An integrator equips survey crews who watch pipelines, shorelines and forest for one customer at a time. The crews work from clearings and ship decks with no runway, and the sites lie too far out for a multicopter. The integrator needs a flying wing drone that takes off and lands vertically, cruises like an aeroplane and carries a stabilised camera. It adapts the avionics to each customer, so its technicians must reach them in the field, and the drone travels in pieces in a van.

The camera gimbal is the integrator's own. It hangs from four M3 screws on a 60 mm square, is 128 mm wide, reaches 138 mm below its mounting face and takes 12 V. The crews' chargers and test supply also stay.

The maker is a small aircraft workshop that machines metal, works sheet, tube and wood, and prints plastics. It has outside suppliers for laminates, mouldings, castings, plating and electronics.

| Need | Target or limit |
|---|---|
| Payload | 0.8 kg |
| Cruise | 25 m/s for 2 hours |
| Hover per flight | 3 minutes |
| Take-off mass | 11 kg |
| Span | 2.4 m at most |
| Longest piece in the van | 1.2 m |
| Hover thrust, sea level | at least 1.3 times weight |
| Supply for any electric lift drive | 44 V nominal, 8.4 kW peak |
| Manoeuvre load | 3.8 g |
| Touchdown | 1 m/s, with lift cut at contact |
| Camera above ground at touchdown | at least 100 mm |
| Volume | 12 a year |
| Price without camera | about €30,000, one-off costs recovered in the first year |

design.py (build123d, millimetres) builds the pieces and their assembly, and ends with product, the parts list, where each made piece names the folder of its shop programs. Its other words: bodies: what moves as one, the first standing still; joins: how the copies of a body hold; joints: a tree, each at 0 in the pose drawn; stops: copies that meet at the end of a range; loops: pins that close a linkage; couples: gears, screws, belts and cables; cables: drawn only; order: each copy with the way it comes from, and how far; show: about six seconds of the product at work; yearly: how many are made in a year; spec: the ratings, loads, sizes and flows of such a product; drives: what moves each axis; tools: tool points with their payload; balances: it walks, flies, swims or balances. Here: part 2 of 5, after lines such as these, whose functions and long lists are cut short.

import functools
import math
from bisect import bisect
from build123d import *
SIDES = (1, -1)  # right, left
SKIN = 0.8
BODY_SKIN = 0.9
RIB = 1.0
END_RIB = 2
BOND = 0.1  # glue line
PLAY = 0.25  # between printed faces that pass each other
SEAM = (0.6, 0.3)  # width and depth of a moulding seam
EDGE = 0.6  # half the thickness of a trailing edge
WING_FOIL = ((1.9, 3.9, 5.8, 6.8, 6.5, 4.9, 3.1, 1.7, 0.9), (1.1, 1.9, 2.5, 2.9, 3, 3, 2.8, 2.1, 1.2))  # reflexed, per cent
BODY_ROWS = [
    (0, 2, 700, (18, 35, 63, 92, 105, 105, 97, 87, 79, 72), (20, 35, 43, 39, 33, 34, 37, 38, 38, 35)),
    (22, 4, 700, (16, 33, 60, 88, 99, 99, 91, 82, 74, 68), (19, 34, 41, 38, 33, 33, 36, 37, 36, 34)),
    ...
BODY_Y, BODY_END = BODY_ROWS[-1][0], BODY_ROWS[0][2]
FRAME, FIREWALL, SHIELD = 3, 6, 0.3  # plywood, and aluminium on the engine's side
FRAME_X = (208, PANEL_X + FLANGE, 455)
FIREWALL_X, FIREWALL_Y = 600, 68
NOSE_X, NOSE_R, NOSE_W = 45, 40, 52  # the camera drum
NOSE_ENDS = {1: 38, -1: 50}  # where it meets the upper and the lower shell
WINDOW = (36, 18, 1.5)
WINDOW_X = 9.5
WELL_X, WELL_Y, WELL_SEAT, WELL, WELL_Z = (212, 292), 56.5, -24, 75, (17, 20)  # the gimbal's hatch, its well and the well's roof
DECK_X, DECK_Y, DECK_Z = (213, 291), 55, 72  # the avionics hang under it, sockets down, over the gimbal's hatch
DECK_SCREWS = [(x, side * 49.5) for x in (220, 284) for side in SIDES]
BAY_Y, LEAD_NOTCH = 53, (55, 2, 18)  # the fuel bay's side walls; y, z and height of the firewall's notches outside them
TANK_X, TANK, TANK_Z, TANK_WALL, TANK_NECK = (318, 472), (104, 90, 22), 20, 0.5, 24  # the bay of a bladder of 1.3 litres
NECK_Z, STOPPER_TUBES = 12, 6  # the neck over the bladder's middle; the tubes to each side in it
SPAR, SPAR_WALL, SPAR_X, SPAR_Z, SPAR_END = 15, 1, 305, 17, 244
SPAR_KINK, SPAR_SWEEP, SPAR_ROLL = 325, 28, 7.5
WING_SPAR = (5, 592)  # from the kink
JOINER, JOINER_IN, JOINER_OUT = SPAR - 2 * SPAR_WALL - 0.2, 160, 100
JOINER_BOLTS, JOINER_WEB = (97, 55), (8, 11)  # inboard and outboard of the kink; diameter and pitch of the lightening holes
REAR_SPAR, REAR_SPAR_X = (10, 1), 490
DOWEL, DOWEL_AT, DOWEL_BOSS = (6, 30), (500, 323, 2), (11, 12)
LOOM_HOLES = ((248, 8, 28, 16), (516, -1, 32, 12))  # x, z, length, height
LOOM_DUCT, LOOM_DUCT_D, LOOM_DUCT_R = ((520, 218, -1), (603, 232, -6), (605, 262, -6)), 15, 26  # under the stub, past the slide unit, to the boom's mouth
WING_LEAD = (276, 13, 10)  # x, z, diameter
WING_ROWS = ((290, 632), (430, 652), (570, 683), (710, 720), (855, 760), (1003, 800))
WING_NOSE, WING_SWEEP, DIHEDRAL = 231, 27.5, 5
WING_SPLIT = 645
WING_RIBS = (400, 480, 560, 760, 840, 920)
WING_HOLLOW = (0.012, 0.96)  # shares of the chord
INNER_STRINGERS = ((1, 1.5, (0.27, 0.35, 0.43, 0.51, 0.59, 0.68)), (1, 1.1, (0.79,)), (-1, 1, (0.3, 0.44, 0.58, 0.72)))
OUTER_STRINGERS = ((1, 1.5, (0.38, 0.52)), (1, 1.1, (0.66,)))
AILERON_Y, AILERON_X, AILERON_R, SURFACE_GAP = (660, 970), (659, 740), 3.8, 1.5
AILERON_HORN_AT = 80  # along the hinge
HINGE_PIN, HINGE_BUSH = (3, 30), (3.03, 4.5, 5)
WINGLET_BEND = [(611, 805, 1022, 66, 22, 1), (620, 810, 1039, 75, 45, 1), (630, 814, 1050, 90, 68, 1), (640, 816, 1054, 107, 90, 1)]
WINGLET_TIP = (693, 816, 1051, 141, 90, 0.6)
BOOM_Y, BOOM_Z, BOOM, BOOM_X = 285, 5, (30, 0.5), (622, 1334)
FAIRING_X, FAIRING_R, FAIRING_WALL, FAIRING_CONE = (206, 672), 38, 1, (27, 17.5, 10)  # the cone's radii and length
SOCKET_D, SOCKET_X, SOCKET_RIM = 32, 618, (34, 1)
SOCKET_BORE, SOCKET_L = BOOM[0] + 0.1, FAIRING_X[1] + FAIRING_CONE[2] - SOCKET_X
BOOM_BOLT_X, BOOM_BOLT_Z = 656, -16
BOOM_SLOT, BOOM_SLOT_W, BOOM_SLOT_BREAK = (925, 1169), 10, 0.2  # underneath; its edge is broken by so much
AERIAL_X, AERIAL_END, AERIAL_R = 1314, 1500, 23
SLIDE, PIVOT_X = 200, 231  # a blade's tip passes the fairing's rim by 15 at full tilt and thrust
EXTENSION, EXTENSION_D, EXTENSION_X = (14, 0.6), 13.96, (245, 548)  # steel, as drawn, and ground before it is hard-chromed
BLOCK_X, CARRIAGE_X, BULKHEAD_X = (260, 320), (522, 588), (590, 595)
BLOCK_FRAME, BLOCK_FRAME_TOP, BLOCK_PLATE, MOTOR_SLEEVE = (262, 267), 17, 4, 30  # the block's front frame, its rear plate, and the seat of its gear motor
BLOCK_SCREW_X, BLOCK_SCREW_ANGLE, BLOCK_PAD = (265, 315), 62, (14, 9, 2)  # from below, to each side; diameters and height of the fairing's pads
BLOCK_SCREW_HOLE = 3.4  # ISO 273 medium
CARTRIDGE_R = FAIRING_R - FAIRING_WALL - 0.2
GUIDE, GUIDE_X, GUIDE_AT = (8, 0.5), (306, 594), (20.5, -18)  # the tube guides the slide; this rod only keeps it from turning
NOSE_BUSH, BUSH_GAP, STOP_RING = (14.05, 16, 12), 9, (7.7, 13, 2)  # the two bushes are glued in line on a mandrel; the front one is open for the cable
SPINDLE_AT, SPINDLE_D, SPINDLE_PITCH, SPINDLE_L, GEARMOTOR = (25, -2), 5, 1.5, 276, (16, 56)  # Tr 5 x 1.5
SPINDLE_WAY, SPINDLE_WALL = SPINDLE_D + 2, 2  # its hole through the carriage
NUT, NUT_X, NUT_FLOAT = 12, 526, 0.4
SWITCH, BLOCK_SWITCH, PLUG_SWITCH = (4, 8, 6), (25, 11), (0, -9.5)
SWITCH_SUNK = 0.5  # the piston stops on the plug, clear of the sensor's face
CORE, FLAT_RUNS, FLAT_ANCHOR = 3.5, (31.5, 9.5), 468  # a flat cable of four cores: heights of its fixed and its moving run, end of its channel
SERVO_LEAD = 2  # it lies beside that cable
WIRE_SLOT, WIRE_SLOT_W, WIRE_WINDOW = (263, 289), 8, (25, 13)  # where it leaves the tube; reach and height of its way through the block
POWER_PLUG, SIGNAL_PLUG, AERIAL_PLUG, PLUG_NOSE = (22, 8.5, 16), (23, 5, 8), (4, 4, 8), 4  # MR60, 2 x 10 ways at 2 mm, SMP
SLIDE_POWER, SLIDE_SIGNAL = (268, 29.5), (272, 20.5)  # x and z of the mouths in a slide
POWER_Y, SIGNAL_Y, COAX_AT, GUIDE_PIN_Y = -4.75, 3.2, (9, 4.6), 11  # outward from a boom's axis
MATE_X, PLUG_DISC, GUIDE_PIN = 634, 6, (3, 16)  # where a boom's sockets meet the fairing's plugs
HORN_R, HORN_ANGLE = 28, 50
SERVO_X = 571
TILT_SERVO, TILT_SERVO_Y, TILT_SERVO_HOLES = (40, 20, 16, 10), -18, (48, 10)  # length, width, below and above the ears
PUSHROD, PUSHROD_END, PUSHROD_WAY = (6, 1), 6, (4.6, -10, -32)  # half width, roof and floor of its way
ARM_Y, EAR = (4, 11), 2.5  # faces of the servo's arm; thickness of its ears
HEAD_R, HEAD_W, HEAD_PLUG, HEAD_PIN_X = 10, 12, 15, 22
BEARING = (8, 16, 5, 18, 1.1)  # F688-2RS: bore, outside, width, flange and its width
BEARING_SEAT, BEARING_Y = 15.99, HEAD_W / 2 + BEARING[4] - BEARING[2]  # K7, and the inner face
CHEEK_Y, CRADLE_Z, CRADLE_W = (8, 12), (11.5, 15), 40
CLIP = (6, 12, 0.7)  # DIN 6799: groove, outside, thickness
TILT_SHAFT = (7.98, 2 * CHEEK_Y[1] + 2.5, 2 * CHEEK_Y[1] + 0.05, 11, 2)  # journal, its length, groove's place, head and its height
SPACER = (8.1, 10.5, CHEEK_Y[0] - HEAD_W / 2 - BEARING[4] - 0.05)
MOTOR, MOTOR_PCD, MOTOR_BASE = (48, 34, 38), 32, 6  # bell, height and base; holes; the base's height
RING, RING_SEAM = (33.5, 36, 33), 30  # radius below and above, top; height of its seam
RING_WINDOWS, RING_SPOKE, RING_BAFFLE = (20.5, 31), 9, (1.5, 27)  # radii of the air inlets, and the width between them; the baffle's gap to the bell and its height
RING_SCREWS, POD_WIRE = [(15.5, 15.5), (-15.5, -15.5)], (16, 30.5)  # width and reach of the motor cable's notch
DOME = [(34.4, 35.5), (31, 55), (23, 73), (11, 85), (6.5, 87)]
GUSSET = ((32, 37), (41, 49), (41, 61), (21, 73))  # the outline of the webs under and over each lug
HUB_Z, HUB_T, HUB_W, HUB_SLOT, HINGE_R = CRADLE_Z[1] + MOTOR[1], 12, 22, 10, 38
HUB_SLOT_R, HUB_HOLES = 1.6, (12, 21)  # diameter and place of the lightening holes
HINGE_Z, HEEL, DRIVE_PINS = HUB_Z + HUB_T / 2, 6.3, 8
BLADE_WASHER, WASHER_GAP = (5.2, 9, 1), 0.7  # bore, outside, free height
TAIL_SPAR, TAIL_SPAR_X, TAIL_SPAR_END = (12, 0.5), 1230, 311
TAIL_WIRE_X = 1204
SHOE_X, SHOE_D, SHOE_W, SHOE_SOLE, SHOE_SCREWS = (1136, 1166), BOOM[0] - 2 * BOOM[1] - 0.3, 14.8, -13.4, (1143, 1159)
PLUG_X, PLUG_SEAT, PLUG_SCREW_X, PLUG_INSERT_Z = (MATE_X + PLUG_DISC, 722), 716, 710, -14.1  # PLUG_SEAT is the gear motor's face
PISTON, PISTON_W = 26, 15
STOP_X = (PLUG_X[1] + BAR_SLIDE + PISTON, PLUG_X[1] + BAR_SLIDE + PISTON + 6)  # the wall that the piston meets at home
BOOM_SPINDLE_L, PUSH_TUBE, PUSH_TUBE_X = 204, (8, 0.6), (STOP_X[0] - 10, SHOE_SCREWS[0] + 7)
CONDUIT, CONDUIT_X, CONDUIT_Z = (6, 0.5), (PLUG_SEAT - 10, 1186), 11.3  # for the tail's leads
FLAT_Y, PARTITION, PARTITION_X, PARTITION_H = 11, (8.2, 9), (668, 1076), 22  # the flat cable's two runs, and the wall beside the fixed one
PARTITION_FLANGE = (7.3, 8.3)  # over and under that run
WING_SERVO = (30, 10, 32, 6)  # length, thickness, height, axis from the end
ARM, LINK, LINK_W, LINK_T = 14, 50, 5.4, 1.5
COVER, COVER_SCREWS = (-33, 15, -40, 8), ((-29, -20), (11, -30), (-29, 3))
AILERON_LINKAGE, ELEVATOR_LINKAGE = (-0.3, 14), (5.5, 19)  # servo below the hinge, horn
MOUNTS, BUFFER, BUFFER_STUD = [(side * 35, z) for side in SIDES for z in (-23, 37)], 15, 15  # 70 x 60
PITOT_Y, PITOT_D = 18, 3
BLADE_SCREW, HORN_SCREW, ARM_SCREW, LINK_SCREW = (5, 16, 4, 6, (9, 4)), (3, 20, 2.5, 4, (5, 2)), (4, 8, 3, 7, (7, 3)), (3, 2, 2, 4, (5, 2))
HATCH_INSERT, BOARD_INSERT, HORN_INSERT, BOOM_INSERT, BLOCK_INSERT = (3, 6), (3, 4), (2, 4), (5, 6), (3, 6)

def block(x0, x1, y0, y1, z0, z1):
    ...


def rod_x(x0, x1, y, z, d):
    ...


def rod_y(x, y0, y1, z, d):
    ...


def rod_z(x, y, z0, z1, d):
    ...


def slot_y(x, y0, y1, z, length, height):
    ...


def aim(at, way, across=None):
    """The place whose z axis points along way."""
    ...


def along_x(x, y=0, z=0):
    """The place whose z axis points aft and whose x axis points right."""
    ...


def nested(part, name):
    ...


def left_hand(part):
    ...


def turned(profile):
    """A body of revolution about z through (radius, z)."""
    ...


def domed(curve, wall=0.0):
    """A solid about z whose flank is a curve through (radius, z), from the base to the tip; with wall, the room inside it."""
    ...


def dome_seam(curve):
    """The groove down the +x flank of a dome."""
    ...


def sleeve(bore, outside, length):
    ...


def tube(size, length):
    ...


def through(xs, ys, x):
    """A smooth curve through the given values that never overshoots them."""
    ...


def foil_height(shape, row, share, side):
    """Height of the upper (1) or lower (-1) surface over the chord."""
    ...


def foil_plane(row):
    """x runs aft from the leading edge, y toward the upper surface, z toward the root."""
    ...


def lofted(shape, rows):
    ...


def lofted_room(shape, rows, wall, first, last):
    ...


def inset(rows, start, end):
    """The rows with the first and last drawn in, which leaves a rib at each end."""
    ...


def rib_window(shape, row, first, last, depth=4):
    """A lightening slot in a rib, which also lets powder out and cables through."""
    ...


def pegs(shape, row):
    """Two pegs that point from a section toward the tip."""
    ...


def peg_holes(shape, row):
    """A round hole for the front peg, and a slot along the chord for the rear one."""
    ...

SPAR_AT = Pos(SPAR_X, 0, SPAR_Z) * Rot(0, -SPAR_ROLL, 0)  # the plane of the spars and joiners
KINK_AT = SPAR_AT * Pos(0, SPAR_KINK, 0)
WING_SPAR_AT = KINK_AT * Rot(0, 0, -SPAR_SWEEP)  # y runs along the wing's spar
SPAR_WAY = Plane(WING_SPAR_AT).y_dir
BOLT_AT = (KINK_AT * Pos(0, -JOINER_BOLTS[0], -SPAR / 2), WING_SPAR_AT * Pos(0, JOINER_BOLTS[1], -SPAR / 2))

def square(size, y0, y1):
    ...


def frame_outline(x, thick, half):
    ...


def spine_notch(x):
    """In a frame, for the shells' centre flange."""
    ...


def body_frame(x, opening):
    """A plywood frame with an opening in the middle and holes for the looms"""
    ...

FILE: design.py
def make_front_frame():
    with BuildSketch() as opening:
        with Locations((0, WELL_Z[0])):
            Rectangle(2 * WELL_Y, 200, align=(Align.CENTER, Align.MIN))
        with Locations((0, -5)):
            SlotOverall(96, 24)
    return body_frame(FRAME_X[0], opening.sketch)


def make_main_frame():
    with BuildSketch() as opening:
        with Locations((0, TANK_Z - TANK[1] / 2 - BOND)):
            RectangleRounded(TANK[0] + 2 * BOND, 200, TANK[2], align=(Align.CENTER, Align.MIN))
    return body_frame(FRAME_X[1], opening.sketch)


def make_rear_frame():
    """With the tank's bay it shuts the fuel off from the electrics; the looms pass it outside the fuel bay's walls."""
    with BuildSketch() as opening:
        with Locations((0, TANK_Z)):
            RectangleRounded(TANK[0] + 2 * BOND, TANK[1] + 2 * BOND, TANK[2])
        add(spine_notch(FRAME_X[2]))
    return body_frame(FRAME_X[2], opening.sketch)


HOSE_HOLE = (0, 54, 8)  # y, z and diameter, for the fuel hose's grommet


def firewall_plate(thick):
    with BuildPart() as wall:
        with BuildSketch():
            add(frame_outline(FIREWALL_X, FIREWALL, FIREWALL_Y))
            add(spine_notch(FIREWALL_X), mode=Mode.SUBTRACT)
            with Locations(*MOUNTS):
                Circle(2.75, mode=Mode.SUBTRACT)
            with Locations(HOSE_HOLE[:2]):
                Circle(HOSE_HOLE[2] / 2, mode=Mode.SUBTRACT)
            with Locations(*[(side * FIREWALL_Y, LEAD_NOTCH[1]) for side in SIDES]):  # for the engine's leads, outside the fuel bay
                RectangleRounded(2 * (FIREWALL_Y - LEAD_NOTCH[0]), LEAD_NOTCH[2], 2, mode=Mode.SUBTRACT)
        extrude(amount=thick)
    return wall.part


def make_firewall():
    return firewall_plate(FIREWALL)


def make_heat_shield():
    return firewall_plate(SHIELD)


def make_avionics_deck():
    with BuildPart() as deck:
        with BuildSketch():
            with Locations((sum(DECK_X) / 2, 0)):
                RectangleRounded(DECK_X[1] - DECK_X[0], 2 * DECK_Y, 6)
            with Locations(*DECK_SCREWS):
                Circle(1.7, mode=Mode.SUBTRACT)
        extrude(amount=FRAME)
    return deck.part


TANK_L = TANK_X[1] - TANK_X[0]


def tank_shape(inside, past=0):
    """So far inside the bay's outer face; with past, it runs on aft."""
    with BuildPart() as shape:
        with BuildSketch(Plane.XY.offset(inside)):
            RectangleRounded(TANK[0] - 2 * inside, TANK[1] - 2 * inside, TANK[2] - inside)
        extrude(amount=TANK_L - 2 * inside + past)
        fillet(shape.edges().filter_by(Plane.XY), 8 - inside)
    return shape.part


def make_tank_bay():
    """A cup that carries the bladder, and leads a leak aft to the drain"""
    with BuildPart() as bay:
        add(tank_shape(0, 20))
        add(tank_shape(SKIN, 20), mode=Mode.SUBTRACT)
        split(bisect_by=Plane.XY.offset(TANK_L - 6), keep=Keep.BOTTOM)
    return bay.part


def make_fuel_tank():
    with BuildPart() as tank:
        add(tank_shape(SKIN + BOND))
        add(tank_shape(SKIN + BOND + TANK_WALL), mode=Mode.SUBTRACT)
        add(rod_z(0, NECK_Z, TANK_L - 1, TANK_L + 10, TANK_NECK + 4))
        add(rod_z(0, NECK_Z, TANK_L - 4, TANK_L + 10, TANK_NECK), mode=Mode.SUBTRACT)
    return tank.part


def make_nose_insert():
    with BuildPart() as drum:
        with BuildSketch(Plane.XZ):
            with Locations((NOSE_X, 0)):
                Circle(NOSE_R)
        extrude(amount=NOSE_W / 2, both=True)
        fillet(drum.edges().filter_by(GeomType.CIRCLE), 2.5)
        add([block(NOSE_ENDS[side] - PLAY, 100, -NOSE_W, NOSE_W, 0, side * 60) for side in SIDES], mode=Mode.SUBTRACT)
        with BuildPart(mode=Mode.SUBTRACT):
            add(rod_y(NOSE_X, 1.5 - NOSE_W / 2, NOSE_W / 2 - 1.5, 0, 2 * NOSE_R - 3))
            add(block(0, WINDOW_X + 3, -12, 12, -21, 21), mode=Mode.SUBTRACT)
            add(block(0, WINDOW_X + 22, -12, 12, -12, 12), mode=Mode.SUBTRACT)
        with BuildSketch(Plane.YZ.offset(WINDOW_X + WINDOW[2])):
            SlotOverall(WINDOW[0] + 2 * PLAY, WINDOW[1] + 2 * PLAY, rotation=90)
        extrude(amount=-10, mode=Mode.SUBTRACT)
        add([rod_x(0, NOSE_X, 0, 0, 14), block(WINDOW_X + 9, NOSE_X, -9.6, 9.6, -9.6, 9.6)], mode=Mode.SUBTRACT)  # for a 19 mm camera
        add(rod_x(0, NOSE_X, PITOT_Y, 0, PITOT_D + 2 * BOND), mode=Mode.SUBTRACT)
        with BuildPart(mode=Mode.SUBTRACT):  # seam of the drum's left cheek
            add(rod_y(NOSE_X, -19, -18.2, 0, 2 * NOSE_R + 2))
            add(rod_y(NOSE_X, -20, -17, 0, 2 * NOSE_R - 1), mode=Mode.SUBTRACT)
    return drum.part


def make_nose_window():
    with BuildPart() as window:
        with BuildSketch():
            SlotOverall(WINDOW[0], WINDOW[1], rotation=90)
        extrude(amount=WINDOW[2])
    return window.part


# ---------------------------------------------------------------- spars

def square_tube(length, holes):
    """Along y, with holes for M5 through the lower wall."""
    with BuildPart() as spar:
        with BuildSketch(Plane.XZ):
            Rectangle(SPAR, SPAR)
            Rectangle(SPAR - 2 * SPAR_WALL, SPAR - 2 * SPAR_WALL, mode=Mode.SUBTRACT)
        extrude(amount=-length)
        add([rod_z(0, y, -SPAR, 0, 5.5) for y in holes], mode=Mode.SUBTRACT)
    return spar.part


MAIN_SPAR_HOLES = [SPAR_END + side * (SPAR_KINK - JOINER_BOLTS[0]) for side in SIDES]
WING_SPAR_HOLES = [JOINER_BOLTS[1] - WING_SPAR[0]]
JOINER_HOLES = [(0, -JOINER_BOLTS[0]), (JOINER_BOLTS[1] * math.sin(math.radians(SPAR_SWEEP)), JOINER_BOLTS[1] * math.cos(math.radians(SPAR_SWEEP)))]
JOINER_WEBS = [Rot(0, 0, turn) * Pos(0, way * run, 0) for turn, way, length, bolt in ((0, -1, JOINER_IN, JOINER_BOLTS[0]), (-SPAR_SWEEP, 1, JOINER_OUT, JOINER_BOLTS[1]))
               for run in range(length - JOINER_WEB[0], JOINER_WEB[0], -JOINER_WEB[1]) if abs(run - bolt) > JOINER_WEB[0]]


def make_main_spar():
    return square_tube(2 * SPAR_END, MAIN_SPAR_HOLES)


def make_wing_spar():
    return square_tube(WING_SPAR[1] - WING_SPAR[0], WING_SPAR_HOLES)


def make_rear_spar():
    return tube(REAR_SPAR, 2 * SPAR_END)


def make_wing_joiner():
    half, sweep = JOINER / 2, math.radians(SPAR_SWEEP)
    mitre = half * math.tan(sweep / 2)
    tips = [(JOINER_OUT * math.sin(sweep) + side * half * math.cos(sweep), JOINER_OUT * math.cos(sweep) - side * half * math.sin(sweep)) for side in SIDES]
    with BuildPart() as joiner:
        with BuildSketch() as outline:
            Polygon((-half, -JOINER_IN), (half, -JOINER_IN), (half, -mitre), *tips, (-half, mitre), align=None)
            chamfer([v for v in outline.vertices() if abs(v.Y) > SPAR], 1)
            fillet([v for v in outline.vertices() if abs(v.Y) < SPAR], 6)
        extrude(amount=half, both=True)
        with Locations(*JOINER_HOLES):
            Hole(2.5)  # M5
        add([place * rod_x(-SPAR, SPAR, 0, 0, JOINER_WEB[0]) for place in JOINER_WEBS], mode=Mode.SUBTRACT)
    return joiner.part


# ---------------------------------------------------------------- control linkage

def linkage(hinge, sizes):
    """Places of servo and link. At a hinge x points aft, y down and z along it."""
    drop, horn = sizes
    rise = drop + ARM - horn
    servo = hinge * Pos(-math.sqrt(LINK ** 2 - rise ** 2), drop, 0)
    return servo, servo * Pos(0, ARM, 1.2) * Rot(0, 0, -math.degrees(math.asin(rise / LINK)))


def servo_bay(servo):
    """What stays solid round a servo."""
    length, thick, height, end = WING_SERVO
    x0, x1, z0, z1 = COVER
    floor = thick / 2 + BOND
    with BuildPart() as kept:
        add(block(x0 - 1.5, x1 + 1.5, floor - 1.5, 20, z0 - 1.5, z1 + 1.5))
        add(block(end - length - 1.5, end + 1.5, -floor - 1.2, 20, -height - 5.5, 3))
        add([rod_y(x, -3, 20, z, 6) for x, z in COVER_SCREWS])
    with BuildPart() as cut:
        add(block(x0 - PLAY, x1 + PLAY, floor, 20, z0 - PLAY, z1 + PLAY))
        add(block(end - length - BOND, end + BOND, -floor, 20, -height - 4 - BOND, -4 + BOND))
        add(block(-10, 10, -floor, 20, -4, 5.5))
        add(block(-10, LINK - 12, floor + 0.5, 20, 0.7, 3.2))
        add(block(end - length - 4, end - length + 2, -2, 2, -height - 2, -height + 4))  # for the lead
        add([rod_y(x, -2, 20, z, 1.8) for x, z in COVER_SCREWS])
    return servo * kept.part, servo * cut.part


def control_horn(hinge, length):
    with BuildPart() as horn:
        with BuildSketch(Plane.XY.offset(-3.5)):
            Polygon((-2.5, 2), (-3, length), (3, length + 0.5), (14, 2), align=None)
            with Locations((0, length)):
                Circle(3.2)
                Circle((HORN_INSERT[0] + 1) / 2, mode=Mode.SUBTRACT)
        extrude(amount=4.5)
    return hinge * horn.part


def make_servo_cover():
    x0, x1, z0, z1 = COVER
    with BuildPart() as cover:
        with BuildSketch(Plane.XZ):
            with Locations(((x0 + x1) / 2, (z0 + z1) / 2)):
                RectangleRounded(x1 - x0, z1 - z0, 2)
            with Locations((0, 1)):
                RectangleRounded(20, 9, 1, mode=Mode.SUBTRACT)
            with Locations(*COVER_SCREWS):
                Circle(1.25, mode=Mode.SUBTRACT)
        extrude(amount=0.5, both=True)
    return cover.part


def make_servo_link():
    with BuildPart() as link:
        with BuildSketch():
            with Locations((LINK / 2, 0)):
                SlotCenterToCenter(LINK, LINK_W)
            with Locations((0, 0), (LINK, 0)):
                Circle(LINK_SCREW[0] / 2, mode=Mode.SUBTRACT)  # H7
        extrude(amount=LINK_T)
    return link.part


# ---------------------------------------------------------------- wings

def wing_row(y):
    run = y - WING_ROWS[0][0]
    tail = through(*zip(*WING_ROWS), y)
    return WING_NOSE + run * math.tan(math.radians(WING_SWEEP)), tail, y, run * math.tan(math.radians(DIHEDRAL)), 0, 1


WING_TIP = WING_ROWS[-1][0]
HINGE_ENDS = [Vector(x, y, wing_row(y)[3] - 0.6) for x, y in zip(AILERON_X, AILERON_Y)]
HINGE_WAY = (HINGE_ENDS[1] - HINGE_ENDS[0]).normalized()
HINGE_LENGTH = (HINGE_ENDS[1] - HINGE_ENDS[0]).length
AILERON_AT = aim(HINGE_ENDS[0], HINGE_WAY, Vector(1, 0, 0) - HINGE_WAY * HINGE_WAY.X)
AILERON_HORN = AILERON_AT * Pos(0, 0, AILERON_HORN_AT)
AILERON_PINS = [AILERON_AT * Pos(0, 0, z) for z in (-15, HINGE_LENGTH - 13)]
AILERON_BUSHES = [AILERON_AT * Pos(0, 0, 1) * Rot(180, 0, 0), AILERON_AT * Pos(0, 0, HINGE_LENGTH - 1)]  # their outer ends, looking out
DOWEL_PLACE = aim(DOWEL_AT, SPAR_WAY)


def stringer(side, depth, share):
    """A blade along the inside of the upper (1) or lower (-1) skin."""
    sections = []
    for row in (wing_row(y) for y, _ in WING_ROWS):
        chord, skin = row[1] - row[0], foil_height(WING_FOIL, row, share, side)
        edge = skin - side * (SKIN + depth * chord / 100)
        corners = ((-RIB / 2, skin + side), (RIB / 2, skin + side), (RIB / 2, edge), (-RIB / 2, edge))
        sections.append(Wire.make_polygon([foil_plane(row).from_local_coords((share * chord + across, height)) for across, height in corners]))
    return Solid.make_loft(sections)


def wing_panel(y0, y1, stringers, kept):
    """The wing between two sections, hollow, with its ribs and the way for its spar. A web glues the spar to the upper skin.
    Between the stringers that skin buckles at 4 MPa or more, and carries 3 at 3.8 g."""
    rows = [wing_row(y) for y, _ in WING_ROWS]
    ribs = [y for y in WING_RIBS if y0 < y < y1]
    with BuildPart() as bounds:
        add(block(200, 850, y0 + END_RIB, y1 - END_RIB, -40, 120))
        add([block(190, 860, y - RIB / 2, y + RIB / 2, -50, 130) for y in ribs] + kept, mode=Mode.SUBTRACT)
        add([WING_SPAR_AT * block(-RIB / 2, RIB / 2, -20, WING_SPAR[1], 0, 30), *(stringer(side, depth, share) for side, depth, shares in stringers for share in shares)], mode=Mode.SUBTRACT)
    with BuildPart() as panel:
        add(lofted(WING_FOIL, rows) & block(200, 850, y0, y1 + (y1 == WING_TIP), -40, 120))
        add(lofted_room(WING_FOIL, rows, SKIN, *WING_HOLLOW) & bounds.part, mode=Mode.SUBTRACT)
        add([rib_window(WING_FOIL, wing_row(y), 0.33, 0.5) for y in (*ribs, y0, y1) if y > BOOM_Y], mode=Mode.SUBTRACT)
        add(WING_SPAR_AT * square(SPAR + 2 * BOND, -20, WING_SPAR[1] + 2), mode=Mode.SUBTRACT)
    return panel.part


@functools.cache
def make_right_inner_wing():
    kept = [rod_x(150, 700, BOOM_Y, 0, 2 * (FAIRING_R + END_RIB)), DOWEL_PLACE * rod_z(0, 0, -10, DOWEL[1] + 4, DOWEL_BOSS[0] + 3), BOLT_AT[1] * rod_z(0, 0, -40, 5, 13)]
    with BuildPart() as wing:
        add(wing_panel(BOOM_Y, WING_SPLIT, INNER_STRINGERS, kept))
        add(rod_x(150, 700, BOOM_Y, 0, 2 * (FAIRING_R + 0.15)), mode=Mode.SUBTRACT)
        add([DOWEL_PLACE * rod_z(0, 0, -10, DOWEL_BOSS[1] + PLAY, DOWEL_BOSS[0] + 2 * PLAY), BOLT_AT[1] * rod_z(0, 0, -40, 1, 9.5)], mode=Mode.SUBTRACT)
        add([DOWEL_PLACE * rod_z(0, 0, 0, DOWEL[1] + 2, DOWEL[0] + BOND), rod_y(WING_LEAD[0], BOOM_Y, SPAR_KINK + 4, *WING_LEAD[1:])], mode=Mode.SUBTRACT)
        add([KINK_AT * square(SPAR + 1, -20, 4), rib_window(WING_FOIL, wing_row(SPAR_KINK), 0.33, 0.5, 12)], mode=Mode.SUBTRACT)
        add(pegs(WING_FOIL, wing_row(WING_SPLIT))[1])
    return nested(wing.part, "inner wing")


def make_left_inner_wing():
    return left_hand(make_right_inner_wing())


@functools.cache
def make_right_outer_wing():
    bay, bay_cut = servo_bay(linkage(AILERON_HORN, AILERON_LINKAGE)[0])
    cove = -AILERON_R - 0.8
    notch = AILERON_AT * block(cove, 90, -20, 20, -40, HINGE_LENGTH + 40) & block(600, 900, AILERON_Y[0] - SURFACE_GAP, AILERON_Y[1] + SURFACE_GAP, 0, 120)
    with BuildPart() as wing:
        add(wing_panel(WING_SPLIT, WING_TIP, OUTER_STRINGERS, [AILERON_AT * block(cove - RIB, 120, -20, 20, -60, HINGE_LENGTH + 80), bay]))
        add([notch, bay_cut], mode=Mode.SUBTRACT)
        add([AILERON_AT * rod_z(0, 0, -30, HINGE_LENGTH + 50, HINGE_PIN[0] + BOND), peg_holes(WING_FOIL, wing_row(WING_SPLIT))[1]], mode=Mode.SUBTRACT)
        add(pegs(WING_FOIL, wing_row(WING_TIP)))
    return nested(wing.part, "outer wing")


def make_left_outer_wing():
    return left_hand(make_right_outer_wing())


def surface_section(x, tail, y, z, radius, rise=0.0):
    """A control surface's section: a round nose about the hinge and flat flanks."""
    corners = [(x, y, z - radius), (tail, y, z + rise - EDGE), (tail, y, z + rise + EDGE), (x, y, z + radius)]
    return Wire([*(Edge.make_line(a, b) for a, b in zip(corners, corners[1:])), Edge.make_three_point_arc(corners[-1], (x - radius, y, z), corners[0])])


def surface_room(x, tail, y, z, radius, rise=0.0):
    """The hollow behind a control surface's hinge pins."""
    first, last = 3.5 / (tail - x), (radius - SKIN - 0.8) / (radius - EDGE)
    corners = [(share, side * (radius + (EDGE - radius) * share - SKIN)) for share, side in ((first, -1), (last, -1), (last, 1), (first, 1))]
    return Wire.make_polygon([(x + share * (tail - x), y, z + rise * share + height) for share, height in corners])


def bush_seat(place):
    return place * rod_z(0, 0, -HINGE_BUSH[2], 3, HINGE_BUSH[1] + BOND)


@functools.cache
def make_right_aileron():
    def ends(past):
        return [(p.X, wing_row(p.Y)[1], p.Y, p.Z, AILERON_R, 0.6) for p in (HINGE_ENDS[0] - HINGE_WAY * past, HINGE_ENDS[1] + HINGE_WAY * past)]
    with BuildPart() as aileron:
        add(Solid.make_loft([surface_section(*end) for end in ends(0)]))
        add(control_horn(AILERON_HORN, AILERON_LINKAGE[1]))
        add([Solid.make_loft([surface_room(*end) for end in ends(1)]), AILERON_AT * rod_z(0, 0, 16, HINGE_LENGTH - 14, 2 * (AILERON_R - 1.3))], mode=Mode.SUBTRACT)
        add([pin * rod_z(0, 0, -2, HINGE_PIN[1] + 2, HINGE_PIN[0] + PLAY) for pin in AILERON_PINS] + [bush_seat(place) for place in AILERON_BUSHES], mode=Mode.SUBTRACT)
    return aileron.part


def make_left_aileron():
    return left_hand(make_right_aileron())


@functools.cache
def make_right_wing_tip():
    rows = [wing_row(WING_TIP), *WINGLET_BEND]
    with BuildPart() as tip:
        add(lofted(WING_FOIL, rows))
        add(lofted_room(WING_FOIL, rows, BODY_SKIN, 0.03, 0.91) & block(500, 900, WING_TIP + END_RIB, 1100, 0, rows[-1][3] - END_RIB), mode=Mode.SUBTRACT)
        add([rib_window(WING_FOIL, row, 0.26, 0.48, 3) for row in (rows[0], rows[-1])] + peg_holes(WING_FOIL, rows[0]), mode=Mode.SUBTRACT)
        add(pegs(WING_FOIL, rows[-1]))
    return tip.part


def make_left_wing_tip():
    return left_hand(make_right_wing_tip())


def upright(shape, rows, first, last):
    """A hollow blade that is closed at its tip and stands on two pegs."""
    with BuildPart() as part:
        add(lofted(shape, rows))
        add(lofted_room(shape, inset(rows, 2, 1.5), SKIN, first, last), mode=Mode.SUBTRACT)
        add([rib_window(shape, rows[0], 0.26, 0.48, 3), *peg_holes(shape, rows[0])], mode=Mode.SUBTRACT)
    return part.part


@functools.cache
def make_right_winglet():
    return upright(WING_FOIL, [WINGLET_BEND[-1], WINGLET_TIP], 0.08, 0.62)


def make_left_winglet():
    return left_hand(make_right_winglet())


# ---------------------------------------------------------------- fairings and front slides

def loom_duct(d):
    with BuildPart() as duct:
        with BuildLine() as path:
            FilletPolyline(*LOOM_DUCT, radius=LOOM_DUCT_R)
        with BuildSketch(Plane(LOOM_DUCT[0], z_dir=Vector(LOOM_DUCT[1]) - Vector(LOOM_DUCT[0]))):
            Circle(d / 2)
        sweep(path=path.line)
    return duct.part


# On the fairing's bore, pointing outward. The screws lie where the shell is stiff against the rotor's lift.
BLOCK_SCREWS = [Pos(x, 0, 0) * Rot(180 + side * BLOCK_SCREW_ANGLE, 0, 0) * Pos(0, 0, FAIRING_R - FAIRING_WALL) for x in BLOCK_SCREW_X for side in SIDES]
BLOCK_SEAT = FAIRING_WALL + BLOCK_PAD[2]

@functools.cache
def make_right_fairing():
    (x0, x1), (base, tip, cone) = FAIRING_X, FAIRING_CONE
    bore = FAIRING_R - FAIRING_WALL
    stub = [(BODY_ROWS[-1][1], BODY_ROWS[-1][2], BODY_Y, 0, 0, 1), (*wing_row(WING_ROWS[0][0])[:2], BOOM_Y, 0, 0, 1)]
    with BuildPart() as barrel:
        with BuildSketch(Plane.XY) as section:
            Polygon((x0, 0), (x1, 0), (x1, FAIRING_R), (x0, FAIRING_R), align=None)
            fillet(section.vertices().group_by(Axis.X)[-1].sort_by(Axis.Y)[-1], 5)
            with Locations((x0 + 5, FAIRING_R)):  # the rim's seam
                Rectangle(0.8, 0.4, mode=Mode.SUBTRACT)
        revolve(axis=Axis.X)
    with BuildPart() as stub_room:
        add(lofted_room(WING_FOIL, inset(stub, END_RIB, 1), BODY_SKIN, 0.012, 0.95))
        add([rod_x(x0 - 30, x1, BOOM_Y, 0, 2 * FAIRING_R + 0.4), SPAR_AT * square(SPAR + 3, 0, BOOM_Y)], mode=Mode.SUBTRACT)
        add([rod_y(REAR_SPAR_X, 0, BOOM_Y, 0, REAR_SPAR[0] + 3), BOLT_AT[0] * rod_z(0, 0, -40, 0, 13)], mode=Mode.SUBTRACT)
    with BuildPart() as rear_room:  # the plug's room behind the slide unit's shoulder, and the room round the boom's socket
        add([rod_x(BULKHEAD_X[1] - 1, SOCKET_X, BOOM_Y, 0, 2 * bore - 4), rod_x(BULKHEAD_X[1] + 2, SOCKET_X, BOOM_Y, 0, 2 * bore), rod_x(SOCKET_X + 3, x1 - 4, BOOM_Y, 0, 2 * bore)])
        add([rod_x(SOCKET_X - 1, SOCKET_X + 4, BOOM_Y + y, -19, 14) for y in (-19, 19)])
        add(rod_z(BOOM_BOLT_X, BOOM_Y, -50, 0, 13), mode=Mode.SUBTRACT)
    screws = [Pos(0, BOOM_Y, 0) * place for place in BLOCK_SCREWS]
    with BuildPart() as fairing:
        add([Pos(0, BOOM_Y, 0) * barrel.part, along_x(x1, BOOM_Y, BOOM_Z) * Solid.make_cone(base, tip, cone)])
        add([place * Solid.make_cone(BLOCK_PAD[0] / 2, BLOCK_PAD[1] / 2, BLOCK_SEAT) for place in screws])
        add([lofted(WING_FOIL, stub), DOWEL_PLACE * rod_z(0, 0, -6, DOWEL_BOSS[1], DOWEL_BOSS[0]), loom_duct(LOOM_DUCT_D + 2 * RIB)])
        add([rod_x(x0 - 1, BULKHEAD_X[1], BOOM_Y, 0, 2 * bore), stub_room.part, rear_room.part], mode=Mode.SUBTRACT)
        add([along_x(x0, BOOM_Y) * Solid.make_cone(bore + 0.3, bore - 0.7, 1), loom_duct(LOOM_DUCT_D), *(place * rod_z(0, 0, -1, BLOCK_SEAT, BLOCK_SCREW_HOLE) for place in screws)], mode=Mode.SUBTRACT)
        add(rod_x(SOCKET_X - 1, x1 + cone + 1, BOOM_Y, BOOM_Z, SOCKET_D + BOND), mode=Mode.SUBTRACT)
        add([SPAR_AT * square(SPAR + 2 * BOND, 0, SPAR_END + 0.5), rod_y(REAR_SPAR_X, 0, SPAR_END + 0.5, 0, REAR_SPAR[0] + 2 * BOND)], mode=Mode.SUBTRACT)
        add([SPAR_AT * square(JOINER + 2 * PLAY, 0, SPAR_KINK + 5), BOLT_AT[0] * rod_z(0, 0, -40, 1, 9.5), DOWEL_PLACE * rod_z(0, 0, 1.5, 20, DOWEL[0] + PLAY)], mode=Mode.SUBTRACT)
        add([slot_y(x, BODY_Y - 1, end, *hole) for (x, *hole), end in zip(LOOM_HOLES, (BOOM_Y, BODY_Y + 4))] + [rod_y(WING_LEAD[0], BOOM_Y, SPAR_KINK + 4, *WING_LEAD[1:])], mode=Mode.SUBTRACT)
        add([rib_window(WING_FOIL, stub[0], 0.36, 0.58), rod_z(BOOM_BOLT_X, BOOM_Y, -50, 0, 5.2), rod_z(BOOM_BOLT_X, BOOM_Y, -50, BOOM_BOLT_Z, 10.5)], mode=Mode.SUBTRACT)
    return nested(fairing.part, "fairing")


def make_left_fairing():
    return left_hand(make_right_fairing())


def make_boom_socket():
    bore, outside, (rim, thick) = SOCKET_BORE / 2, SOCKET_D / 2, SOCKET_RIM
    end = SOCKET_L + thick
    with BuildPart() as socket:
        add(turned([(bore, 0), (outside - 0.3, 0), (outside, 0.3), (outside, SOCKET_L), (rim / 2, SOCKET_L), (rim / 2, end), (bore + 0.5, end), (bore, end - 0.5)]))
        add(rod_y(0, -30, 0, BOOM_BOLT_X - SOCKET_X, 5.1), mode=Mode.SUBTRACT)
    return socket.part


FLAT_W = 4 * CORE


def flat_way(x0, x1, z, wall=0.0):
    """The room of the flat cable and the servo's lead at a height, or with wall what is round it."""
    return block(x0, x1, -FLAT_W / 2 - PLAY - wall, FLAT_W / 2 + SERVO_LEAD + PLAY + wall, z - CORE / 2 - BOND - wall, z + CORE / 2 + BOND + wall)


def switch_pocket(x, at, sunk=0):
    return block(x, x + SWITCH[0] + sunk + 0.01, at[0] - SWITCH[1] / 2 - BOND, at[0] + SWITCH[1] / 2 + BOND, at[1] - SWITCH[2] / 2 - BOND, at[1] + SWITCH[2] / 2 + BOND)


def nut_pocket(x, y, z):
    """Open above. It drives the nut along the spindle and lets it float across."""
    half = NUT / 2 + NUT_FLOAT
    return block(x - BOND, x + NUT + BOND, y - half, y + half, z - half, 20)


def connector_outline(size, grow=0.0):
    length, width = size[0] + 2 * grow, size[1] + 2 * grow
    with BuildSketch() as outline:
        if length > width:
            SlotOverall(length, width)
        else:
            Circle(width / 2)
    return outline.sketch


def connector_room(size, z0, z1, grow=BOND):
    with BuildPart() as room:
        with BuildSketch(Plane.XY.offset(z0)):
            add(connector_outline(size, grow))
        extrude(amount=z1 - z0)
    return room.part


SLIDE_POWER_AT, SLIDE_SIGNAL_AT = (along_x(x, 0, z) for x, z in (SLIDE_POWER, SLIDE_SIGNAL))
SOCKET_BACK = SLIDE_POWER[0] + POWER_PLUG[2]


def make_slide_block():
    """Each bush sits in a frame of its own, which two screws tie to the fairing: at full thrust they pass 360 N in front and 300 N behind"""
    (x0, x1), top, (half, roof, floor), (reach, high) = BLOCK_X, FLAT_RUNS[0], PUSHROD_WAY, WIRE_WINDOW
    seat, channel = SIGNAL_PLUG[0] / 2 + 1.2, SPAR_X - 5
    with BuildPart() as part:
        with BuildSketch(Plane.YZ.offset(BLOCK_FRAME[0])):
            Circle(CARTRIDGE_R)
            with Locations((0, BLOCK_FRAME_TOP)):
                Rectangle(2 * FAIRING_R, FAIRING_R, align=(Align.CENTER, Align.MIN), mode=Mode.SUBTRACT)
            with Locations(*[(side * 15, -21) for side in SIDES]):
                Circle(7, mode=Mode.SUBTRACT)
        extrude(amount=BLOCK_FRAME[1] - BLOCK_FRAME[0])
        with BuildSketch(Plane.YZ.offset(x1 - BLOCK_PLATE)):
            Circle(CARTRIDGE_R)
            with Locations((-24, 4), (-15, -21), (-16, 24)):
                Circle(7, mode=Mode.SUBTRACT)
        extrude(amount=BLOCK_PLATE)
        add([rod_x(x0, x1, 0, 0, NOSE_BUSH[1] + 4), rod_x(x1 - MOTOR_SLEEVE, x1, *SPINDLE_AT, GEARMOTOR[0] + 3), rod_x(GUIDE_X[0] - 2, x1, *GUIDE_AT, GUIDE[0] + 4)])
        add([SPAR_AT * square(JOINER + 4, -14, 14), block(SPAR_X, x1, -14, 14, 5, 22), block(BLOCK_FRAME[0], SPAR_X, -1, 1, 5, BLOCK_FRAME_TOP)])
        add([block(SLIDE_SIGNAL[0], SOCKET_BACK + 2, -seat, seat, BLOCK_FRAME_TOP - 0.5, SLIDE_POWER[1]), block(SOCKET_BACK, channel, -seat, 1, top - 5, top - CORE / 2 - BOND),
             flat_way(channel - 2, FLAT_ANCHOR, top, RIB), block(SPAR_X - 4, SPAR_X + 4, -1, 1, 22, top)])  # the sockets' seat and the cable's channel
        add(rod_x(x0, FLAT_ANCHOR, 0, 0, 2 * CARTRIDGE_R), mode=Mode.INTERSECT)
        add([place * rod_z(0, 0, -9, 0, 8) & rod_x(x0, x1, 0, 0, 2 * (FAIRING_R - FAIRING_WALL)) for place in BLOCK_SCREWS])  # lands, which bear on the bore
        add([rod_x(x0, x1, 0, 0, NOSE_BUSH[1] + 2 * BOND), SPAR_AT * square(JOINER + 2 * PLAY, -50, 50), rod_x(x0, x1 - BLOCK_PLATE, *SPINDLE_AT, GEARMOTOR[0] + BOND)], mode=Mode.SUBTRACT)
        add([rod_x(GUIDE_X[0], x1, *GUIDE_AT, GUIDE[0] + 2 * BOND), rod_x(GUIDE_X[0] - 2, x1, *GUIDE_AT, 5), rod_x(x0, x1, *SPINDLE_AT, SPINDLE_D + 2)], mode=Mode.SUBTRACT)
        add([block(x0, x1, -half, half, floor, roof), switch_pocket(x1 - SWITCH[0], BLOCK_SWITCH), rod_x(x1 - 5, x1, 17, 29, 4)], mode=Mode.SUBTRACT)
        add([block(x0, WIRE_SLOT[1], -reach, 0, -BUSH_GAP / 2, BUSH_GAP / 2), block(x0, WIRE_SLOT[1], -reach, -NOSE_BUSH[1] / 2 - 2, -high / 2, high / 2)], mode=Mode.SUBTRACT)
        add([SLIDE_POWER_AT * connector_room(POWER_PLUG, 0, POWER_PLUG[2]), SLIDE_SIGNAL_AT * connector_room(SIGNAL_PLUG, 0, SIGNAL_PLUG[2])], mode=Mode.SUBTRACT)
        add([flat_way(SOCKET_BACK, FLAT_ANCHOR, top), flat_way(x1 + 4, FLAT_ANCHOR - 8, top + CORE)], mode=Mode.SUBTRACT)  # the channel is closed only at its ends
        add([block(SLIDE_SIGNAL[0] + SIGNAL_PLUG[2], SOCKET_BACK + 2, 2, seat, SLIDE_SIGNAL[1] - 2.6, top)], mode=Mode.SUBTRACT)  # for the signal leads
        add([place * rod_z(0, 0, -BLOCK_INSERT[1] - 1, 1, BLOCK_INSERT[0] + 1) for place in BLOCK_SCREWS], mode=Mode.SUBTRACT)
    return part.part


def make_open_bush():
    with BuildPart() as bush:
        add(sleeve(*NOSE_BUSH))
        add(block(-NOSE_BUSH[1], 0, -BUSH_GAP / 2, BUSH_GAP / 2, 0, NOSE_BUSH[2]), mode=Mode.SUBTRACT)
    return bush.part


def make_slide_bulkhead():
    x0, x1 = BULKHEAD_X
    with BuildPart() as part:
        with BuildSketch(Plane.YZ.offset(x0)):
            Circle(CARTRIDGE_R)
            with BuildSketch(mode=Mode.SUBTRACT):
                Circle(CARTRIDGE_R - 3)
                with Locations((GUIDE_AT[0] - GUIDE[0], 0)):
                    Rectangle(30, 80, align=(Align.MIN, Align.CENTER), mode=Mode.SUBTRACT)
            with Locations(SPINDLE_AT, GUIDE_AT):
                Circle((SPINDLE_D + PLAY) / 2, mode=Mode.SUBTRACT)
        extrude(amount=x1 - x0)
        chamfer(part.edges().group_by(Axis.X)[-1].sort_by(SortBy.LENGTH)[-1], 1)
        add([rod_x(x0, GUIDE_X[1], *GUIDE_AT, GUIDE[0] + 2 * BOND), switch_pocket(x0 - 0.01, BLOCK_SWITCH), rod_x(x0, x1, *BLOCK_SWITCH, 3)], mode=Mode.SUBTRACT)
    return part.part


SERVO_MID = SERVO_X + 10 - TILT_SERVO[0] / 2
SERVO_SCREWS = [(SERVO_MID + a * TILT_SERVO_HOLES[0] / 2, b * TILT_SERVO_HOLES[1] / 2) for a in SIDES for b in SIDES]


def make_carriage():
    (x0, x1), (y, z), run = CARRIAGE_X, SPINDLE_AT, FLAT_RUNS[1]
    ears, top, edge = TILT_SERVO_Y + EAR, TILT_SERVO_Y + TILT_SERVO[3], y + SPINDLE_WAY / 2 + SPINDLE_WALL
    with BuildPart() as part:
        add([rod_x(x0, EXTENSION_X[1], 0, 0, 19), block(x0, x0 + NUT + 8, y - 8, y + 8, z - 8, z + 6), block(x0, x1, ears, top, -9.5, 15)])
        add([block(x0, x0 + 4, ears, y + 4, -9.5, 14), block(x1 - 3, x1, ears, edge, -9.5, run - 2), block(x1 - 3, x1, y - 8, edge, 0, 14)])
        for x, length in ((x0, 8), (x1 - 3, 3)):  # the fork on the guide rod, and the eye that meets the rear stop ring
            add([rod_x(x, x + length, *GUIDE_AT, GUIDE[0] + 7), block(x, x + length, GUIDE_AT[0] - 7.5, GUIDE_AT[0] + 7.5, GUIDE_AT[1], -9)])
        add([flat_way(SERVO_X - 4, SERVO_X + 2, run, 1.2), block(SERVO_X - 4, x1, top, -top, run - 3.2, run - 2)])  # the flat cable's eye and shelf
        add([block(SERVO_MID - 20.25, SERVO_MID + 20.25, -40, top + BOND, -20, 10.25), flat_way(EXTENSION_X[1], x1, run)], mode=Mode.SUBTRACT)
        add([rod_x(x0, EXTENSION_X[1], 0, 0, EXTENSION_D + 2 * BOND), rod_x(x0, x1, y, z, SPINDLE_WAY), rod_x(x1 - 3, x1, *GUIDE_AT, GUIDE[0] + 2), nut_pocket(NUT_X, y, z)], mode=Mode.SUBTRACT)
        with BuildSketch(Plane.YZ.offset(x0)):  # a slot toward the tube's axis, so that the rod's distance doesn't matter
            with Locations(GUIDE_AT):
                SlotCenterToCenter(2.5, GUIDE[0] + PLAY, rotation=math.degrees(math.atan2(GUIDE_AT[1], GUIDE_AT[0])))
        extrude(amount=8, mode=Mode.SUBTRACT)
        add([rod_y(x, ears, top, z, 2.3) for x, z in SERVO_SCREWS], mode=Mode.SUBTRACT)
    return part.part


def make_slide_nut():
    with BuildPart() as nut:
        with BuildSketch():
            Rectangle(NUT, NUT)
            Circle(SPINDLE_D / 2, mode=Mode.SUBTRACT)  # Tr 5 x 1.5
        extrude(amount=NUT)
    return nut.part


def make_guide_rod():
    return tube(GUIDE, GUIDE_X[1] - GUIDE_X[0])


def make_extension_tube():
    front, rear = EXTENSION_X
    with BuildPart() as part:
        add(sleeve(EXTENSION[0] - 2 * EXTENSION[1], EXTENSION_D, rear - front))
        add(rod_y(0, -10, 10, PIVOT_X + HEAD_PIN_X - front, 3), mode=Mode.SUBTRACT)
        with BuildSketch(Plane.YZ):
            with Locations((0, sum(WIRE_SLOT) / 2 - front)):
                SlotOverall(WIRE_SLOT[1] - WIRE_SLOT[0], WIRE_SLOT_W, rotation=90)
        extrude(amount=-EXTENSION[0], mode=Mode.SUBTRACT)
    return part.part


PUSHROD_EYES = ((0, HORN_SCREW[0]), (SERVO_X - PIVOT_X, ARM_SCREW[0]))


def make_pushrod():
    with BuildPart() as part:
        add(Pos(0, 0, -PUSHROD_END) * tube(PUSHROD, SERVO_X - PIVOT_X + 2 * PUSHROD_END))
        add([rod_x(-5, 5, 0, z, d) for z, d in PUSHROD_EYES], mode=Mode.SUBTRACT)
    return part.part


# ---------------------------------------------------------------- front pods

HEAD_NECK = EXTENSION_X[0] - PIVOT_X
HEAD_PLUG_D = EXTENSION[0] - 2 * EXTENSION[1] - 0.2
HORN_PIN = (-HORN_R * math.sin(math.radians(HORN_ANGLE)), -HORN_R * math.cos(math.radians(HORN_ANGLE)))
MOTOR_SCREWS = [(MOTOR_PCD / 2 * x, MOTOR_PCD / 2 * y) for x, y in ((1, 0), (0, 1), (-1, 0), (0, -1))]


def head_outline(neck):
    with BuildSketch() as outline:
        Circle(HEAD_R)
        Rectangle(neck, EXTENSION[0], align=(Align.MIN, Align.CENTER))
        fillet([v for v in outline.vertices() if 0 < v.X < HEAD_R], 3.5)
    return outline.sketch


def make_tilt_head():
    with BuildPart() as head:
        with BuildSketch(Plane.XZ):
            add(head_outline(HEAD_NECK))
            Circle(BEARING_SEAT / 2, mode=Mode.SUBTRACT)
        extrude(amount=HEAD_W / 2, both=True)
        chamfer([edge for edge in head.edges().filter_by(GeomType.CIRCLE) if edge.is_closed], 0.3)
        add(rod_x(HEAD_NECK, HEAD_NECK + HEAD_PLUG, 0, 0, HEAD_PLUG_D) & block(0, 50, -HEAD_W / 2, HEAD_W / 2, -10, 10))
        add(rod_z(HEAD_PIN_X, 0, -10, 10, 3), mode=Mode.SUBTRACT)
    return head.part


def make_motor_cradle():
    (under, top), half, (x, z) = CRADLE_Z, CRADLE_W / 2, HORN_PIN
    with BuildPart() as cradle:
        with BuildSketch(Plane.XZ) as outline:
            Polygon((half, top), (-half, top), (-half, under), (-9, under), (x - 10, z - 9), (11, -7), (11, under), (half, under), align=None)
            fillet([v for v in outline.vertices() if abs(v.X) < half and v.Y > 0], 5.5)
            fillet([v for v in outline.vertices() if v.Y < 0], 4)
            Circle(BEARING[0] / 2, mode=Mode.SUBTRACT)  # H7
        extrude(amount=half, both=True)
        add([block(-40, 40, y0, y1, -40, under) for y0, y1 in ((-CHEEK_Y[0], CHEEK_Y[0]), (CHEEK_Y[1], half), (-half, -CHEEK_Y[1]))], mode=Mode.SUBTRACT)
        add([rod_y(x, -half, 0, z, HORN_SCREW[0]), rod_y(x, 0, half, z, HORN_SCREW[2])], mode=Mode.SUBTRACT)  # the second is M2.5
        add([Pos(a, b, under) * turned([(0, -1), (4.4, -1), (1.7, 1.7), (1.7, top - under), (0, top - under)]) for a, b in MOTOR_SCREWS], mode=Mode.SUBTRACT)  # countersunk for M3
        add([rod_z(a, b, under, top, 2.5) for a, b in RING_SCREWS] + [rod_z(0, 0, under, top, 10)], mode=Mode.SUBTRACT)  # M2.5
    return cradle.part


def make_tilt_shaft():
    d, length, groove, head, high = TILT_SHAFT
    return turned([(0, -high), (head / 2 - 0.3, -high), (head / 2, 0.3 - high), (head / 2, 0), (d / 2, 0), (d / 2, groove), (CLIP[0] / 2, groove), (CLIP[0] / 2, groove + 0.8),
                   (d / 2, groove + 0.8), (d / 2, length - 0.5), (d / 2 - 0.5, length), (0, length)])


def make_bearing_spacer():
    return sleeve(*SPACER)


def make_pod_ring():
    """The motor's fan draws air in through the floor and blows it out between rim and dome; a baffle parts the two."""
    (low, high, top), floor, (gap, baffle) = RING, CRADLE_Z[1], RING_BAFFLE
    with BuildPart() as ring:
        add(turned([(MOTOR[2] / 2 + 0.2, floor), (low, floor), (high, RING_SEAM), (high, top), (high - 1.4, top), (high - 1.4, RING_SEAM), (low - 1.2, floor + 1.5), (MOTOR[2] / 2 + 0.2, floor + 1.5)]))
        add(Pos(0, 0, baffle) * sleeve(MOTOR[0] + 2 * gap, 2 * (high - 1), BODY_SKIN))
        add([rod_z(x, y, floor, floor + 2, 2.8) for x, y in RING_SCREWS] + [block(-POD_WIRE[0] / 2, POD_WIRE[0] / 2, -POD_WIRE[1], 0, floor, floor + 2)], mode=Mode.SUBTRACT)
        add(turned([(low - SEAM[1], floor), (high + 1, floor), (high + 1, top), (high - SEAM[1], top), (high - SEAM[1], RING_SEAM)]) & block(-SEAM[0] / 2, SEAM[0] / 2, 0, 50, floor, top), mode=Mode.SUBTRACT)
        add(Pos(0, 0, RING_SEAM) * sleeve(2 * (high - SEAM[1]), 2 * high + 1, SEAM[0]), mode=Mode.SUBTRACT)
        with BuildSketch(Plane.XY.offset(floor)):
            Circle(RING_WINDOWS[1])
            Circle(RING_WINDOWS[0], mode=Mode.SUBTRACT)
            with PolarLocations(0, 2, 45, 180):
                Rectangle(2 * high, RING_SPOKE, mode=Mode.SUBTRACT)
        extrude(amount=2, mode=Mode.SUBTRACT)
    return ring.part


def make_rotor_hub():
    with BuildPart() as hub:
        with BuildSketch(Plane.XZ):
            SlotCenterToCenter(2 * HINGE_R, HUB_T)
        extrude(amount=HUB_W / 2, both=True)
        with BuildSketch():
            with Locations(*[(side * (HINGE_R - HEEL + 10), 0) for side in SIDES]):
                RectangleRounded(20, HUB_SLOT, HUB_SLOT_R)
            with GridLocations(2 * HUB_HOLES[1], 0, 2, 1):
                Circle(HUB_HOLES[0] / 2)
            with GridLocations(2 * DRIVE_PINS, 0, 2, 1):
                Circle(1.55)
            Circle(2.75)
        extrude(amount=HUB_T, both=True, mode=Mode.SUBTRACT)
        for side in SIDES:
            add([rod_y(side * HINGE_R, 0, side * HUB_W, 0, BLADE_SCREW[0]), rod_y(side * HINGE_R, 0, -side * HUB_W, 0, BLADE_SCREW[2])], mode=Mode.SUBTRACT)  # the second is M4
    return hub.part


def make_blade_washer():
    """A curved spring washer. It presses with 10 N, which holds a blade with 12 N mm against the 4 of its weight; the airstream folds it with 50."""
    return sleeve(*BLADE_WASHER)


def make_spinner_dome():
    with BuildPart() as dome:
        add(domed(DOME))
        with BuildSketch(Plane.XZ.offset(HUB_SLOT / 2 + 1), Plane.XZ.offset(-HUB_W / 2)):
            Polygon(*GUSSET, *((-x, z) for x, z in GUSSET[::-1]), align=None)
        extrude(amount=(HUB_W - HUB_SLOT) / 2 - 1)
        add(domed(DOME, 1.3) - rod_z(0, 0, HUB_Z + HUB_T, 100, 15), mode=Mode.SUBTRACT)
        add([rod_z(0, 0, HUB_Z, 100, 12), block(-50, 50, -HUB_W / 2 - BOND, HUB_W / 2 + BOND, HUB_Z - BOND, HUB_Z + HUB_T + BOND)], mode=Mode.SUBTRACT)
        add([block(side * 20, side * 50, -HUB_SLOT / 2 - 1, HUB_SLOT / 2 + 1, HUB_Z - 6, HINGE_Z) for side in SIDES] + [Rot(0, 0, side * 90) * dome_seam(DOME) for side in SIDES], mode=Mode.SUBTRACT)
    return dome.part


# ---------------------------------------------------------------- booms and crossbar

SLOT_Z = BOOM_Z - BOOM[0] / 2
BOOM_BORE = BOOM[0] - 2 * BOOM[1]


def make_boom():
    with BuildPart() as boom:
        add(along_x(BOOM_X[0]) * tube(BOOM, BOOM_X[1] - BOOM_X[0]))
        with BuildSketch():
            with Locations((sum(BOOM_SLOT) / 2, 0)):
                SlotOverall(BOOM_SLOT[1] - BOOM_SLOT[0], BOOM_SLOT_W)
        extrude(amount=-BOOM[0], mode=Mode.SUBTRACT)
        add([rod_z(BOOM_BOLT_X, 0, -20, 0, 5.1), rod_z(PLUG_SCREW_X, 0, -20, 0, 2.5), rod_z(AERIAL_X, 0, -20, 20, 5)], mode=Mode.SUBTRACT)
        add([rod_y(TAIL_SPAR_X, -20, 20, 0, TAIL_SPAR[0] + BOND), rod_y(TAIL_WIRE_X, -20, 20, 0, 6)], mode=Mode.SUBTRACT)
    return boom.part


def make_boom_cap():
    with BuildPart() as cap:
        add(domed([(BOOM[0] / 2, 0), (14, 4), (9, 8), (0, 10)]))
        add(rod_z(0, 0, AERIAL_X - BOOM_X[1] - 6, 0, BOOM_BORE - 0.2))
        add([rod_z(0, 0, -40, 1, BOOM_BORE - 4), domed([(BOOM_BORE / 2 - 2, 1), (11, 5), (6, 7.7), (0, 8.6)]), rod_y(0, -20, 20, AERIAL_X - BOOM_X[1], 5)], mode=Mode.SUBTRACT)
    return cap.part


def in_boom(x0, x1, y0=-20, y1=20, z0=-20, z1=20):
    """So much of the boom's bore, less the room to slide in it."""
    return rod_x(x0, x1, 0, 0, SHOE_D) & block(x0, x1, y0, y1, z0, z1)


@functools.cache
def make_right_motor_plug():
    """The boom's drive is built on it and goes in from the front. Its long wall keeps the flat cable from spindle and piston, and is a channel
    whose flanges lie on the bore, so that its free end stays clear of the shoe"""
    (x0, x1), (near, far), half = PLUG_X, PARTITION, CONDUIT[0] / 2 + BOND
    switches = (x1 - SWITCH[0] - SWITCH_SUNK, STOP_X[0] - 0.01)
    with BuildPart() as plug:
        add([in_boom(x0, x0 + 4), in_boom(PLUG_SEAT - 12, x1, -far), in_boom(*STOP_X, -far), block(*PARTITION_X, -far, -near, -PARTITION_H / 2, PARTITION_H / 2)])
        add([in_boom(x0, BOOM_BOLT_X + 6, -5, 5, z1=-7), in_boom(x0, x1, -3, 3, z1=-11), in_boom(PARTITION_X[0], PARTITION_X[0] + 3, -far, 0, z1=-7)])
        add([in_boom(x1 + 6, PARTITION_X[1], -20, -far, *(side * z for z in PARTITION_FLANGE)) for side in SIDES])
        add([rod_x(x0, PLUG_SEAT, 0, 0, GEARMOTOR[0] + BOND), rod_x(x0, x1, 0, 0, SPINDLE_D + 2), rod_x(*STOP_X, 0, 0, PUSH_TUBE[0] + 2 * PLAY)], mode=Mode.SUBTRACT)
        add([rod_x(x0 + 7, STOP_X[1], 0, CONDUIT_Z, 2 * half), block(x0 + 7, STOP_X[1], -half, half, CONDUIT_Z, 20), block(x0 + 7, PLUG_SEAT, -half, half, 0, 20)], mode=Mode.SUBTRACT)
        add([rod_x(x0, MATE_X + POWER_PLUG[2] + PLAY, 0, 0, SHOE_D - 3.4), rod_x(x0 + 7, x1, 10, -5, 5)], mode=Mode.SUBTRACT)  # room for the sockets
        add([rod_z(BOOM_BOLT_X, 0, -20, 0, BOOM_INSERT[0] + 1), rod_z(PLUG_SCREW_X, 0, -20, 0, 1.8)], mode=Mode.SUBTRACT)
        add([switch_pocket(x, PLUG_SWITCH, SWITCH_SUNK) for x in switches] + [rod_y(x + 2.3, -20, 0, PLUG_SWITCH[1], 2) for x in switches], mode=Mode.SUBTRACT)
    return nested(plug.part, "motor plug")


def make_left_motor_plug():
    return left_hand(make_right_motor_plug())


# On the face where plugs and sockets meet; x points outward and z aft
BOOM_POWER, BOOM_SIGNAL = (Pos(y, 0, 0) * Rot(0, 0, 90) for y in (POWER_Y, SIGNAL_Y))
BOOM_COAX = {side: Pos(COAX_AT[0], side * COAX_AT[1], 0) for side in SIDES}


def connector_holes():
    return [place * connector_room(size, -PLUG_DISC, PLUG_DISC) for place, size in ((BOOM_POWER, POWER_PLUG), (BOOM_SIGNAL, SIGNAL_PLUG), *((at, AERIAL_PLUG) for at in BOOM_COAX.values()))]


def make_plug_carrier():
    """Glued in the boom's socket. It stops the boom, centres it by its bore and clocks it by a pin, so that the boom plugs itself in"""
    radius, flange, stop, back = SHOE_D / 2, SOCKET_BORE / 2 - BOND / 2, BOOM_X[0] - MATE_X, SOCKET_X - MATE_X
    with BuildPart() as carrier:
        add(turned([(0, 0), (radius - 0.8, 0), (radius, -0.8), (radius, stop), (flange, stop), (flange, back), (radius - 1.3, back), (radius - 1.3, -PLUG_DISC), (0, -PLUG_DISC)]))
        add([*connector_holes(), rod_z(GUIDE_PIN_Y, 0, -PLUG_DISC, 0, GUIDE_PIN[0] + BOND)], mode=Mode.SUBTRACT)
    return carrier.part


def make_socket_carrier():
    """Glued on the motor plug's nose once the gear motor is in"""
    with BuildPart() as carrier:
        add(rod_z(0, 0, 0, PLUG_DISC, SHOE_D))
        with Locations(Pos(GUIDE_PIN_Y, 0, 0) * Rot(180, 0, 0)):
            CounterSinkHole((GUIDE_PIN[0] + PLAY) / 2, GUIDE_PIN[0] / 2 + 0.7)
        add(connector_holes(), mode=Mode.SUBTRACT)
    return carrier.part


PISTON_X = STOP_X[0] - PISTON


def make_piston():
    """It carries the nut, which so stays ahead of the slot and the moving cable; its keel trips the end switches"""
    x0, x1, half = PISTON_X, STOP_X[0], PISTON_W / 2
    with BuildPart() as piston:
        add([block(x0, x0 + NUT + 4, -half, half, -half, half - 2), rod_x(x0, x1, 0, 0, PUSH_TUBE[0] + 3), in_boom(x0, x1, -2, 2, z1=-4)])
        add([nut_pocket(x0 + 2, 0, 0), rod_x(x0, x1, 0, 0, SPINDLE_D + 1.5), rod_x(PUSH_TUBE_X[0], x1, 0, 0, PUSH_TUBE[0] + 2 * BOND)], mode=Mode.SUBTRACT)
    return piston.part


def make_push_tube():
    """It sheathes the spindle as it draws the shoe forward"""
    with BuildPart() as part:
        add(tube(PUSH_TUBE, PUSH_TUBE_X[1] - PUSH_TUBE_X[0]))
        add(rod_y(0, -10, 10, SHOE_SCREWS[0] - PUSH_TUBE_X[0], 3.1), mode=Mode.SUBTRACT)
    return part.part


def make_conduit():
    return tube(CONDUIT, CONDUIT_X[1] - CONDUIT_X[0])
